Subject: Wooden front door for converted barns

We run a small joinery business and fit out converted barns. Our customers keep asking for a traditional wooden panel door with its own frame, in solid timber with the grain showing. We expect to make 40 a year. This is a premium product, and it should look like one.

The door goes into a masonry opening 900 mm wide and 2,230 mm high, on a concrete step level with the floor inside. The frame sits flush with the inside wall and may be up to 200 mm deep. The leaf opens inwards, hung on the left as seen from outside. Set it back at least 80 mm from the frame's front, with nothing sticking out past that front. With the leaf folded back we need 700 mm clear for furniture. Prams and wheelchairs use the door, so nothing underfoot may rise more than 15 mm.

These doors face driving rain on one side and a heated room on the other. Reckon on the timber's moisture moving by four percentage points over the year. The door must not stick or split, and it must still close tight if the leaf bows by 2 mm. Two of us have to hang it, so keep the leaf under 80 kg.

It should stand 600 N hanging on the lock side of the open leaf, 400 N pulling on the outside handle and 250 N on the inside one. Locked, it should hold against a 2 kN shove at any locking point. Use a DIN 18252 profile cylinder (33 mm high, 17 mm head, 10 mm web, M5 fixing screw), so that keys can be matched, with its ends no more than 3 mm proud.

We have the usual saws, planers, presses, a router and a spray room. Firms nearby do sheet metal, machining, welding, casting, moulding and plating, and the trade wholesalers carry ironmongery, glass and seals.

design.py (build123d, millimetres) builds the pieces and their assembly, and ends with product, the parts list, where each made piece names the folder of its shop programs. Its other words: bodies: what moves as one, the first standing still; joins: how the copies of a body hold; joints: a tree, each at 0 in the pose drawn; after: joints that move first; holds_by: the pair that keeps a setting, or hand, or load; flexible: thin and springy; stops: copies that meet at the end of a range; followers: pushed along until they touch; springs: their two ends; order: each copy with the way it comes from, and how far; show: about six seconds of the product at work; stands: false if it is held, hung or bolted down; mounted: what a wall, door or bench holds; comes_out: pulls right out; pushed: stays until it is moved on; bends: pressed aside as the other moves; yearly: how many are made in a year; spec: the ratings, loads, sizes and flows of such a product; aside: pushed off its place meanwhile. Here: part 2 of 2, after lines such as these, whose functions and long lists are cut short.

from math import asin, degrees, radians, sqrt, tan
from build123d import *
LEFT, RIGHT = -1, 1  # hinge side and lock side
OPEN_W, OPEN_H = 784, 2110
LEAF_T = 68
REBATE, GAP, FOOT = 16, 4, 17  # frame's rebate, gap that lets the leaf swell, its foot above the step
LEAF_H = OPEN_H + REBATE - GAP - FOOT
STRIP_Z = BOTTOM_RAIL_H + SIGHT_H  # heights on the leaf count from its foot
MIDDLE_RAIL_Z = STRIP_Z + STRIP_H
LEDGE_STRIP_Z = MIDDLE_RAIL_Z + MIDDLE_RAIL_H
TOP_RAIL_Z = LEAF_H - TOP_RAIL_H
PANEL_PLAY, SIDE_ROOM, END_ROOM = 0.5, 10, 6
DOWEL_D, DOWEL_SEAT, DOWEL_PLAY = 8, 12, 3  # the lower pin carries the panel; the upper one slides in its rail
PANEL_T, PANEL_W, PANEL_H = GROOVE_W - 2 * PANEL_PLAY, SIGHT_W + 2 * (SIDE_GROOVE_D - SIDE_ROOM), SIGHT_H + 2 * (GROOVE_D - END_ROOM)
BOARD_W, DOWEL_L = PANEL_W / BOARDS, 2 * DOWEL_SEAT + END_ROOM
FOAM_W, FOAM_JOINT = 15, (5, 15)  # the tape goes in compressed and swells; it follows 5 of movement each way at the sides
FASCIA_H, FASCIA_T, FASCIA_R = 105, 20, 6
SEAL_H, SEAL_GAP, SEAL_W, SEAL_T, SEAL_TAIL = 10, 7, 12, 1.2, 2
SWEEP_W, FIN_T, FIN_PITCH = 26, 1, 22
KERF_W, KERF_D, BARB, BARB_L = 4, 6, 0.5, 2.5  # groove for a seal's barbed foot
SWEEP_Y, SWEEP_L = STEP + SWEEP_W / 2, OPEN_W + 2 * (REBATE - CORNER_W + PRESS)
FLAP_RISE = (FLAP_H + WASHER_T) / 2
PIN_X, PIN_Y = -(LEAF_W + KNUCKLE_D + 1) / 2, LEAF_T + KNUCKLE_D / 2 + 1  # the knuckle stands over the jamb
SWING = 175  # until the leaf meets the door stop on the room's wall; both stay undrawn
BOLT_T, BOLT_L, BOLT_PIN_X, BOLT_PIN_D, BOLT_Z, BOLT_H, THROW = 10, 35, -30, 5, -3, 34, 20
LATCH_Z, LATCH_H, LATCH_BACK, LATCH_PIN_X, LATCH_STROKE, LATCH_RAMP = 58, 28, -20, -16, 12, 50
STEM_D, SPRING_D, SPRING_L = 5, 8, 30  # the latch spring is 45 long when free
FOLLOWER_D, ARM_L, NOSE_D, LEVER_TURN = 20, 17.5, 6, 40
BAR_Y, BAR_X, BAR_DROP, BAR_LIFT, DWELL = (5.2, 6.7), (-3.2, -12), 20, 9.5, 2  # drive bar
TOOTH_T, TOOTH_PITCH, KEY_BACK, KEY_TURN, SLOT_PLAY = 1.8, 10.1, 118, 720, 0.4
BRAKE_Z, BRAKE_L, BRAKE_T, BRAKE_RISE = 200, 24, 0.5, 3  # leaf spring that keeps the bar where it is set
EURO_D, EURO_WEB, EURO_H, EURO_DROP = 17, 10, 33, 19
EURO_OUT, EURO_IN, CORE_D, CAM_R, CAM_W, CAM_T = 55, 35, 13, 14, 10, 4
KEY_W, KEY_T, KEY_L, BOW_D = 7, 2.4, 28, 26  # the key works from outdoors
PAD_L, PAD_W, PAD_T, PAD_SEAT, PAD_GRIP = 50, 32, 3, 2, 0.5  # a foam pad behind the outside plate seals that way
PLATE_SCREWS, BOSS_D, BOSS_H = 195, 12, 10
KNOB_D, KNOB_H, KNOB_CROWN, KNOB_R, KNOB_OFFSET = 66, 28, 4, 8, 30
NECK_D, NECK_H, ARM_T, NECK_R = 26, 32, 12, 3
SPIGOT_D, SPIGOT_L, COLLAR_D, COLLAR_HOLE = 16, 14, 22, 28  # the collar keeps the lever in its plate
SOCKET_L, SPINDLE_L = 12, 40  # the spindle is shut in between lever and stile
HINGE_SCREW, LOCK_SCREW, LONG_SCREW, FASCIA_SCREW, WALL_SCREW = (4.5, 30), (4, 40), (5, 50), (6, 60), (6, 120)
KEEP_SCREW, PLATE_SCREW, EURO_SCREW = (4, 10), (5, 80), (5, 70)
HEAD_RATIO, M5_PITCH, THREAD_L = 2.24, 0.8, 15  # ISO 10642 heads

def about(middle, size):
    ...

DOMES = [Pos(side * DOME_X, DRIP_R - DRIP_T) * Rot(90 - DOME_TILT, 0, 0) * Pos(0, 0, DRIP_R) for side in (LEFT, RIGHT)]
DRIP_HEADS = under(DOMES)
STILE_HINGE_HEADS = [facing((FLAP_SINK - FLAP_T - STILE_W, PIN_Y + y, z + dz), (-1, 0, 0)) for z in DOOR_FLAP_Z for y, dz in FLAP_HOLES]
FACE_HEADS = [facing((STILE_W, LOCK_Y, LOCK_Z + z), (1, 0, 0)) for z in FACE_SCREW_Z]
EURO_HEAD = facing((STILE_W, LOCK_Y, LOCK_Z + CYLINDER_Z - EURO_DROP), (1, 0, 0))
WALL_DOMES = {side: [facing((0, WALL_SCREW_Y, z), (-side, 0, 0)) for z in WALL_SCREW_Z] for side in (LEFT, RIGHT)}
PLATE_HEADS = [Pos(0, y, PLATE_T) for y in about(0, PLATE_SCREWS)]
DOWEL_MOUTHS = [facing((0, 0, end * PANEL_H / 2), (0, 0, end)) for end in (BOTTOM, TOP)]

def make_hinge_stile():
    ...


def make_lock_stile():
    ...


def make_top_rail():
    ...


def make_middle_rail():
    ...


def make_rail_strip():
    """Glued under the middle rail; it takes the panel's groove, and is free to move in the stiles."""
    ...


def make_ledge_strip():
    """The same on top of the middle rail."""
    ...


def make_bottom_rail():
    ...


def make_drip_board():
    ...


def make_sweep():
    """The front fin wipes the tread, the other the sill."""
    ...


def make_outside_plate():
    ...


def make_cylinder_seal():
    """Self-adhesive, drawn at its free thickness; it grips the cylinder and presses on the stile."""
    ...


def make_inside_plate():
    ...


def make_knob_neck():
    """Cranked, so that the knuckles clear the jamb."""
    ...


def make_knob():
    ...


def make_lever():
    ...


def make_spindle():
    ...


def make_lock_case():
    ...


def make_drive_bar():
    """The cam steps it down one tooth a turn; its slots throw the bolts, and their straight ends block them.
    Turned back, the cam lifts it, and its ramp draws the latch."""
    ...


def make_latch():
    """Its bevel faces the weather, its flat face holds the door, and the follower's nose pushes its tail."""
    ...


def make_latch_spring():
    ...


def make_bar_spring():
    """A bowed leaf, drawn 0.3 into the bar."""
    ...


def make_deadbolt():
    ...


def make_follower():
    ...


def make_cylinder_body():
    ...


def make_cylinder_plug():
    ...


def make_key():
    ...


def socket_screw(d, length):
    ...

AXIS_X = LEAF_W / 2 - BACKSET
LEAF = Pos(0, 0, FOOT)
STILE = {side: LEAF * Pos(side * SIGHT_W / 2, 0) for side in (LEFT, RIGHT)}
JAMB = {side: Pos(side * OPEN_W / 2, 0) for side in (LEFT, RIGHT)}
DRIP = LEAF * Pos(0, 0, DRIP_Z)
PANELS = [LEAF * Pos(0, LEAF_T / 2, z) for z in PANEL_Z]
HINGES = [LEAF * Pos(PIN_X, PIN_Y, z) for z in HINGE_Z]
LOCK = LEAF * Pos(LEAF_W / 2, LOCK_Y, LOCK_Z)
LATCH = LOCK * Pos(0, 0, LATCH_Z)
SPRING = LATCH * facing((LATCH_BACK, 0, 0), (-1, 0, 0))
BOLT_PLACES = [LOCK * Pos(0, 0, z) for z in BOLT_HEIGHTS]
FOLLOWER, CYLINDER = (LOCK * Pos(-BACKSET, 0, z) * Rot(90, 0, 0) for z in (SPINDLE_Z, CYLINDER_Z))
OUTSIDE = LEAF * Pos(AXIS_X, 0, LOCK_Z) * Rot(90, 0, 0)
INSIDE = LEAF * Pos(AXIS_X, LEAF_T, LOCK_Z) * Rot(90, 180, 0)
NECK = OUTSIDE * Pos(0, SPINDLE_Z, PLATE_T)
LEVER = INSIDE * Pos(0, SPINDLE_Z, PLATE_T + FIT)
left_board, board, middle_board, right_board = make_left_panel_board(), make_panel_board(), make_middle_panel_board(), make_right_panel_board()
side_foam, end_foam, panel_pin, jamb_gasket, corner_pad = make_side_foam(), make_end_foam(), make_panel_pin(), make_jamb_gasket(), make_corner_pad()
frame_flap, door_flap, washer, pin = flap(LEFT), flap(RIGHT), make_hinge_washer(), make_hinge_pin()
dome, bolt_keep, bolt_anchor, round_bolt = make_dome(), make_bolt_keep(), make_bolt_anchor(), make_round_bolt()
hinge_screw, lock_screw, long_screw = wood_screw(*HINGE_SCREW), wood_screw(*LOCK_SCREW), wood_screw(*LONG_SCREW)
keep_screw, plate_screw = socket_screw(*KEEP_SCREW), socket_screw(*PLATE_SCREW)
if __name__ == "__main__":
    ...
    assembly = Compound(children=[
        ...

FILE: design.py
        *[place * Pos(0, 0, FLAP_RISE) * door_flap for place in HINGES],  # Door flap
        *[STILE[LEFT] * head * hinge_screw for head in STILE_HINGE_HEADS],  # Hinge screw
        STILE[LEFT] * make_hinge_stile(),  # Hinge stile-1
        STILE[RIGHT] * make_lock_stile(),  # Lock stile-1
        LEAF * make_bottom_rail(),  # Bottom rail-1
        LEAF * Pos(0, 0, STRIP_Z) * make_rail_strip(),  # Rail strip-1
        LEAF * Pos(0, 0, MIDDLE_RAIL_Z) * make_middle_rail(),  # Middle rail-1

        LEAF * Pos(0, 0, LEDGE_STRIP_Z) * make_ledge_strip(),  # Ledge strip-1
        LEAF * Pos(0, 0, TOP_RAIL_Z) * make_top_rail(),  # Top rail-1
        *[panel * Pos((BOARD_W - PANEL_W) / 2, 0) * left_board for panel in PANELS],  # Left panel board
        *[panel * Pos(side * BOARD_W, 0) * board for panel in PANELS for side in (LEFT, RIGHT)],  # Panel board
        *[panel * middle_board for panel in PANELS],  # Middle panel board
        *[panel * Pos((PANEL_W - BOARD_W) / 2, 0) * right_board for panel in PANELS],  # Right panel board
        *[panel * mouth * Pos(0, 0, -DOWEL_SEAT) * panel_pin for panel in PANELS for mouth in DOWEL_MOUTHS],  # Panel pin
        *[panel * Rot(0, turn, 0) * Pos(-PANEL_W / 2 - SIDE_ROOM, 0) * side_foam for turn in (0, 180) for panel in PANELS],  # Side foam
        *[panel * Rot(0, turn, 0) * Pos(-PANEL_H / 2 - END_ROOM, 0) * end_foam for panel in PANELS for turn in (-90, 90)],  # End foam
        LEAF * Pos(0, SWEEP_Y) * Rot(0, 180, 0) * Plane.YZ.location * make_sweep(),  # Sweep-1
        DRIP * make_drip_board(),  # Drip board-1
        *[DRIP * head * long_screw for head in DRIP_HEADS],  # Drip screw
        *[DRIP * place * dome for place in DOMES],  # Dome
        *[JAMB[side] * place * dome for side in (LEFT, RIGHT) for place in WALL_DOMES[side]],  # Dome
        LOCK * make_lock_case(),  # Lock case-1
        LOCK * make_drive_bar(),  # Drive bar-1
        LOCK * Pos(sum(BAR_X) / 2, BAR_Y[0] - BRAKE_RISE, BRAKE_Z) * make_bar_spring(),  # Bar spring-1
        LATCH * make_latch(),  # Latch-1
        SPRING * make_latch_spring(),  # Latch spring-1
        BOLT_PLACES[0] * make_deadbolt(),  # Deadbolt-1
        *[place * round_bolt for place in BOLT_PLACES[1:]],  # Round bolt
        FOLLOWER * make_follower(),  # Follower-1
        *[STILE[RIGHT] * head * lock_screw for head in FACE_HEADS],  # Lock screw
        CYLINDER * make_cylinder_body(),  # Cylinder body-1
        CYLINDER * make_cylinder_plug(),  # Cylinder plug-1
        CYLINDER * Pos(0, 0, EURO_OUT) * Rot(0, 180, 0) * make_key(),  # Key-1
        STILE[RIGHT] * EURO_HEAD * socket_screw(*EURO_SCREW),  # Cylinder screw-1
        OUTSIDE * make_outside_plate(),  # Outside plate-1
        OUTSIDE * Pos(0, 0, PAD_SEAT - PAD_T) * make_cylinder_seal(),  # Cylinder seal-1
        NECK * make_knob_neck(),  # Knob neck-1
        NECK * Pos(-KNOB_OFFSET, 0, NECK_H) * make_knob(),  # Knob-1
        INSIDE * make_inside_plate(),  # Inside plate-1
        *[INSIDE * head * plate_screw for head in PLATE_HEADS],  # Plate screw
        LEVER * make_lever(),  # Lever-1
        LEVER * Pos(0, 0, SOCKET_L - SPIGOT_L) * make_spindle(),  # Spindle-1
    ])

def copies(name, last, first=1):
    return [f"{name}-{k}" for k in range(first, last + 1)]


def made(material, finish, *names):
    return {name: {"folder": name.lower().replace(" ", "_"), "material": material, "finish": finish} for name in names}


def bought(unit, material, finish, *names):
    return {name: {"bought": unit, "material": material, "finish": finish} for name in names}


def stainless(standard, *names):
    return bought(standard, "stainless steel 304", "stainless steel", *names)

def put(names, way, travel):
    return {"put": names if isinstance(names, list) else [names], "from": list(way), "travel": travel}


def group(name, first, *steps):
    return {"group": name, "steps": [{"put": [first]}, *steps]}


WOOD, LOCKED = "WOOD {}x{}", "ISO10642 M{}x{} with locking patch"
HINGE = "offset two-knuckle loose-pin hinge 160 x 22, 200 kg a set, "
FURNITURE = "knob and lever security set EN 1906, 70/8, "
MULTIPOINT = "key-wound three-point lock 65/70/8"
PLUS_X, MINUS_X, INDOORS, OUTDOORS, ABOVE, BELOW = (1, 0, 0), (-1, 0, 0), (0, 1, 0), (0, -1, 0), (0, 0, 1), (0, 0, -1)
DOME_WAY = tuple(Plane(DOMES[0]).z_dir)
PANEL_COPIES = [[f"Left panel board-{k}", f"Panel board-{2 * k - 1}", f"Middle panel board-{k}", f"Panel board-{2 * k}", f"Right panel board-{k}"] for k in (1, 2)]
GROOVED = ["Bottom rail-1", "Rail strip-1", "Ledge strip-1", "Top rail-1"]
BOLTS = {"deadbolt": "Deadbolt-1", "lower bolt": "Round bolt-1", "upper bolt": "Round bolt-2"}

product = {
    "name": "Oak frame-and-panel entrance door",
    "yearly": 40,
    "pieces": {
        **made("oak", "oak", "Hinge jamb", "Lock jamb", "Head", "Head board", "Hinge stile", "Lock stile", "Top rail", "Middle rail",
               "Rail strip", "Ledge strip", "Bottom rail", "Left panel board", "Panel board", "Middle panel board", "Right panel board", "Drip board", "Sill"),
        **made("foam", "black foam", "Cylinder seal", "Corner pad"),  # soft closed-cell EPDM sponge
        **bought("expanding joint tape {} wide, for joints of {} to {}".format(FOAM_W, *FOAM_JOINT), "foam", "black foam", "Side foam", "End foam"),
        **bought(f"lip gasket {SEAL_W} x {SEAL_H} for a {KERF_W} mm groove, 12 N/m in a gap of {SEAL_GAP}", "rubber EPDM", "black rubber", "Jamb gasket", "Cross gasket"),
        **bought(f"twin-fin door sweep {SWEEP_W} x {SEAL_H} for a {KERF_W} mm groove, 25 N/m in a gap of {SEAL_GAP}", "rubber EPDM", "black rubber", "Sweep"),
        **made("aluminium 6063-T6", "black anodised aluminium", "Threshold"),
        **made("stainless steel 304", "stainless steel", "Main keep", "Bolt keep", "Main anchor", "Bolt anchor", "Dome"),
        **bought(FURNITURE + "outside half", "aluminium", "aluminium", "Knob neck", "Knob"),
        "Outside plate": {"bought": FURNITURE + "outside half", "material": "aluminium", "finish": "aluminium", "threads": [
            {"male": False, "d": PLATE_SCREW[0], "pitch": M5_PITCH, "from": [0, y, -BOSS_H], "to": [0, y, THREAD_L - BOSS_H]} for y in about(0, PLATE_SCREWS)]},
        **bought(FURNITURE + "inside half", "aluminium", "aluminium", "Inside plate", "Lever"),
        **bought(FURNITURE + "hardened spindle", "alloy steel 42CrMo4", "zinc steel", "Spindle"),
        **stainless(HINGE + "frame flap", "Frame flap"),
        **stainless(HINGE + "door flap", "Door flap"),
        **stainless(HINGE + "pin", "Hinge pin"),
        **bought(HINGE + "washer", "phosphor bronze", "bronze", "Hinge washer"),
        **bought(MULTIPOINT, "steel", "zinc steel", "Lock case", "Drive bar", "Latch", "Deadbolt", "Round bolt", "Follower"),
        **bought(MULTIPOINT, "spring steel", "steel", "Latch spring"),
        "Bar spring": {"bought": MULTIPOINT, "material": "spring steel", "finish": "steel", "flexible": True},
        **bought("profile cylinder 55/35 DIN 18252, thumb turn on the 35 side", "brass", "nickel", "Cylinder plug"),
        "Cylinder body": {"bought": "profile cylinder 55/35 DIN 18252, thumb turn on the 35 side", "material": "brass", "finish": "nickel", "threads": [
            {"male": False, "d": EURO_SCREW[0], "pitch": M5_PITCH, "from": [EURO_WEB / 2, -EURO_DROP, 0], "to": [-EURO_WEB / 2, -EURO_DROP, 0]}]},
        **bought("dimple key", "nickel silver", "nickel", "Key"),
        **stainless(f"ISO2338 {DOWEL_D}x{DOWEL_L}", "Panel pin"),
        **stainless(WOOD.format(*HINGE_SCREW), "Hinge screw"),
        **stainless(WOOD.format(*LOCK_SCREW), "Lock screw"),
        **stainless(WOOD.format(*LONG_SCREW), "Drip screw", "Threshold screw"),
        **stainless(WOOD.format(*FASCIA_SCREW), "Head board screw"),
        **stainless(WOOD.format(*WALL_SCREW), "Wall screw"),  # they go through packers into nylon plugs in the masonry, which stay undrawn
        **stainless(LOCKED.format(*KEEP_SCREW), "Keep screw"),
        **stainless(LOCKED.format(*PLATE_SCREW), "Plate screw"),
        **stainless(LOCKED.format(*EURO_SCREW), "Cylinder screw"),
    },
    "bodies": {
        "frame": ["Hinge jamb-1"],
        "leaf": ["Hinge stile-1", "Lock stile-1", "Middle rail-1", *GROOVED, *PANEL_COPIES[0], *PANEL_COPIES[1], *copies("Side foam", 4), *copies("End foam", 4),
                 *copies("Panel pin", 4), "Sweep-1", "Drip board-1", *copies("Drip screw", 2), *copies("Dome", 2), *copies("Door flap", 3), *copies("Hinge screw", 24, 13),
                 "Lock case-1", "Latch spring-1", "Bar spring-1", *copies("Lock screw", 8), "Cylinder body-1", "Cylinder screw-1", "Outside plate-1", "Knob neck-1", "Knob-1",
                 "Cylinder seal-1", "Inside plate-1", *copies("Plate screw", 2)],
        "lever": ["Lever-1", "Spindle-1", "Follower-1"],
        "latch": ["Latch-1"],
        "plug": ["Cylinder plug-1"],
        "key": ["Key-1"],
        "bar": ["Drive bar-1"],
        **{body: [bolt] for body, bolt in BOLTS.items()},
    },
    "joins": [
        # The sealant round the stub tongues, between tread and sill and in the gaskets' upper corners stays undrawn and holds nothing fast
        *([stile, rail, "glue"] for stile in ("Hinge stile-1", "Lock stile-1") for rail in ("Bottom rail-1", "Middle rail-1", "Top rail-1")),
        *([strip, "Middle rail-1", "glue"] for strip in GROOVED[1:3]),
        *([a, b, "glue"] for panel in PANEL_COPIES for a, b in zip(panel, panel[1:])),
        *([strip, wood, "glue"] for strip, wood in zip(copies("Side foam", 4), 2 * ["Hinge stile-1"] + 2 * ["Lock stile-1"])),
        *([strip, wood, "glue"] for strip, wood in zip(copies("End foam", 4), GROOVED)),
        ["Drip board-1", "Bottom rail-1", "glue"], ["Cylinder seal-1", "Outside plate-1", "glue"],
        *([cap, wood, "glue"] for cap, wood in zip(copies("Dome", 8), 2 * ["Drip board-1"] + 3 * ["Hinge jamb-1"] + 3 * ["Lock jamb-1"])),
        ["Head-1", "Hinge jamb-1", "glue"], ["Head-1", "Lock jamb-1", "glue"],
        ["Corner pad-1", "Hinge jamb-1", "glue"], ["Corner pad-2", "Lock jamb-1", "glue"],
        # The seals' feet are pushed in, and their barbs grip the plain walls of the grooves
        ["Jamb gasket-1", "Hinge jamb-1", "snap"], ["Jamb gasket-2", "Lock jamb-1", "snap"],
        ["Cross gasket-1", "Head-1", "snap"], ["Sweep-1", "Bottom rail-1", "snap"],
        *([f"Hinge pin-{k}", f"Frame flap-{k}", "press"] for k in (1, 2, 3)),  # a knurled end that is driven in and can be knocked out; drawn plain
    ],
    "joints": [
        {"name": "swing", "type": "hinge", "on": "frame", "moves": "leaf", "at": [PIN_X, PIN_Y, 0], "axis": ABOVE, "range": [0, SWING],
         "after": {"lever": LEVER_TURN}},
        {"name": "lever", "type": "hinge", "on": "leaf", "moves": "lever", "at": FOLLOWER.position, "axis": OUTDOORS, "range": [0, LEVER_TURN]},
        {"name": "latch", "type": "slide", "on": "leaf", "moves": "latch", "at": LATCH.position, "axis": MINUS_X, "range": [0, LATCH_STROKE]},
        {"name": "plug", "type": "hinge", "on": "leaf", "moves": "plug", "at": CYLINDER.position, "axis": INDOORS, "range": [-KEY_BACK, KEY_TURN]},
        {"name": "key", "type": "slide", "on": "plug", "moves": "key", "at": CYLINDER.position, "axis": OUTDOORS, "range": [0, KEY_L + 2], "comes_out": True},
        {"name": "bar", "type": "slide", "on": "leaf", "moves": "bar", "at": LOCK.position, "axis": BELOW, "range": [-BAR_LIFT, BAR_DROP],
         "holds_by": ["Bar spring-1", "Drive bar-1"]},
        *({"name": body, "type": "slide", "on": "leaf", "moves": body, "at": place.position, "axis": PLUS_X, "range": [0, THROW]}
          for body, place in zip(BOLTS, BOLT_PLACES)),
    ],
    "stops": [
        {"joint": "swing", "at": 0, "between": ["Lock stile-1", "Jamb gasket-2"]},
        {"joint": "lever", "at": 0, "between": ["Follower-1", "Lock case-1"]},
        *({"joint": "latch", "at": end, "between": ["Latch-1", "Lock case-1"]} for end in (0, LATCH_STROKE)),
    ],
    "followers": [
        {"joint": "bar", "between": ["Drive bar-1", "Cylinder plug-1"], "pushed": True},
        *({"joint": body, "between": [bolt, "Drive bar-1"], "pushed": True} for body, bolt in BOLTS.items()),
        {"joint": "latch", "between": ["Latch-1", "Follower-1", "Drive bar-1", "Main keep-1"], "toward": -1},
    ],
    "bends": [["Jamb gasket-1", "Hinge stile-1"], ["Jamb gasket-2", "Lock stile-1"], ["Sweep-1", "Threshold-1"], ["Sweep-1", "Sill-1"],
              *(["Cross gasket-1", wood] for wood in ("Hinge stile-1", "Top rail-1", "Lock stile-1"))],
    "springs": [{"copy": "Latch spring-1", "from": ["latch", SPRING.position], "to": ["leaf", (SPRING * Pos(0, 0, SPRING_L)).position]}],
    "order": [
        *(group(name, panel[0], *(put(board, PLUS_X, 20) for board in panel[1:])) for name, panel in zip(("lower panel", "upper panel"), PANEL_COPIES)),
        group("lock rail", "Middle rail-1", put("Rail strip-1", BELOW, 20), put("Ledge strip-1", ABOVE, 20), put("End foam-2", BELOW, 30), put("End foam-3", ABOVE, 30)),
        group("top", "Top rail-1", put("End foam-4", BELOW, 30)),
        group("hinge side", "Hinge stile-1", put(copies("Side foam", 2), PLUS_X, 30)),
        group("lock side", "Lock stile-1", put(copies("Side foam", 4, 3), MINUS_X, 30)),
        {"group": "knob set", "steps": [{"put": ["Outside plate-1", "Knob neck-1", "Knob-1"]}, put("Cylinder seal-1", INDOORS, 15)]},
        group("frame", "Head-1", put(["Hinge jamb-1", "Lock jamb-1"], BELOW, 80),
              put("Threshold-1", BELOW, 20), put("Sill-1", BELOW, 20), put(copies("Threshold screw", 4), BELOW, 60),
              put("Head board-1", OUTDOORS, 30), put(copies("Head board screw", 4), OUTDOORS, 70),
              put("Cross gasket-1", INDOORS, 70), put(copies("Jamb gasket", 2), INDOORS, 70), put(copies("Corner pad", 2), ABOVE, 20),
              put(copies("Frame flap", 3), PLUS_X, 20), put(copies("Hinge screw", 12), PLUS_X, 40),
              put(["Main anchor-1", *copies("Bolt anchor", 2)], MINUS_X, 30),
              put([*copies("Wall screw", 3), *copies("Wall screw", 8, 7)], PLUS_X, 130), put([*copies("Wall screw", 6, 4), *copies("Wall screw", 14, 9)], MINUS_X, 130),
              put(copies("Dome", 5, 3), PLUS_X, 15), put(copies("Dome", 8, 6), MINUS_X, 15),
              put(["Main keep-1", *copies("Bolt keep", 2)], MINUS_X, 30), put(copies("Keep screw", 6), MINUS_X, 20)),
        # The rails close onto the panels and the stiles onto both, so that no foam is wiped
        {"put": ["Bottom rail-1"]}, put("End foam-1", ABOVE, 30),
        put("Panel pin-1", ABOVE, 40), put("@lower panel", ABOVE, 30), put("Panel pin-2", ABOVE, 20), put("@lock rail", ABOVE, 30),
        put("Panel pin-3", ABOVE, 40), put("@upper panel", ABOVE, 30), put("Panel pin-4", ABOVE, 20), put("@top", ABOVE, 30),
        put("@hinge side", MINUS_X, 70), put("@lock side", PLUS_X, 70), put("Sweep-1", BELOW, 20),
        put("Drip board-1", OUTDOORS, 20), put(copies("Drip screw", 2), DOME_WAY, 65), put(copies("Dome", 2), DOME_WAY, 15),
        put(["Lock case-1", "Drive bar-1", "Bar spring-1", "Latch-1", "Latch spring-1", "Follower-1", *BOLTS.values()], PLUS_X, 90),
        put(copies("Lock screw", 8), PLUS_X, 40),
        put("@knob set", OUTDOORS, 20), put("Spindle-1", INDOORS, 45), put(["Inside plate-1", "Lever-1"], INDOORS, 45), put(copies("Plate screw", 2), INDOORS, 90),
        put(["Cylinder body-1", "Cylinder plug-1"], INDOORS, 100), put("Cylinder screw-1", PLUS_X, 80),  # the thumb turn won't pass through the inside plate
        put(copies("Door flap", 3), MINUS_X, 20), put(copies("Hinge screw", 24, 13), MINUS_X, 40),
        {**put("@frame", OUTDOORS, 200), "aside": {"Latch-1": [-LATCH_STROKE, 0, 0]}},  # the frame stands in the wall, and the leaf is hung in it half open
        put(copies("Hinge washer", 3), INDOORS, 30), put(copies("Hinge pin", 3), ABOVE, 170),
        put("Key-1", OUTDOORS, 35),
    ],
    "show": [
        {"move": {"plug": -KEY_BACK}, "seconds": 0.5},
        {"move": {"swing": 95}, "seconds": 1.7},
        {"move": {"plug": 0}, "seconds": 0.3},
        {"move": {"lever": LEVER_TURN}, "seconds": 0.4},
        {"move": {"lever": 0}, "seconds": 0.4},
        {"move": {"swing": 0}, "seconds": 1.7},
        {"move": {"plug": KEY_TURN}, "seconds": 1.2},
    ],
    "spec": {
        "size": [None, None, OPEN_H + FASCIA_H],
        "work": [{"drive": "lever", "by": "hand", "out": "latch", "travel": LATCH_STROKE, "newtons": 20},
                 {"drive": "plug", "by": "finger", "out": "deadbolt", "travel": THROW, "newtons": 20}],
        "loads": [{"on": "Knob-1", "newtons": 400, "way": OUTDOORS, "at": (NECK * Pos(-KNOB_OFFSET, 0, NECK_H + KNOB_H)).position},
                  {"on": "Lock stile-1", "newtons": 600, "way": BELOW, "at": (AXIS_X, LEAF_T / 2, FOOT + LEAF_H)},
                  {"joint": "lever", "newtons": 250}],
    },
    "stands": False,
    "mounted": ["Hinge jamb-1", "Lock jamb-1", *copies("Wall screw", 14), "Threshold-1", "Sill-1"],  # tread and sill are bonded to the step in a full bed of adhesive sealant
}
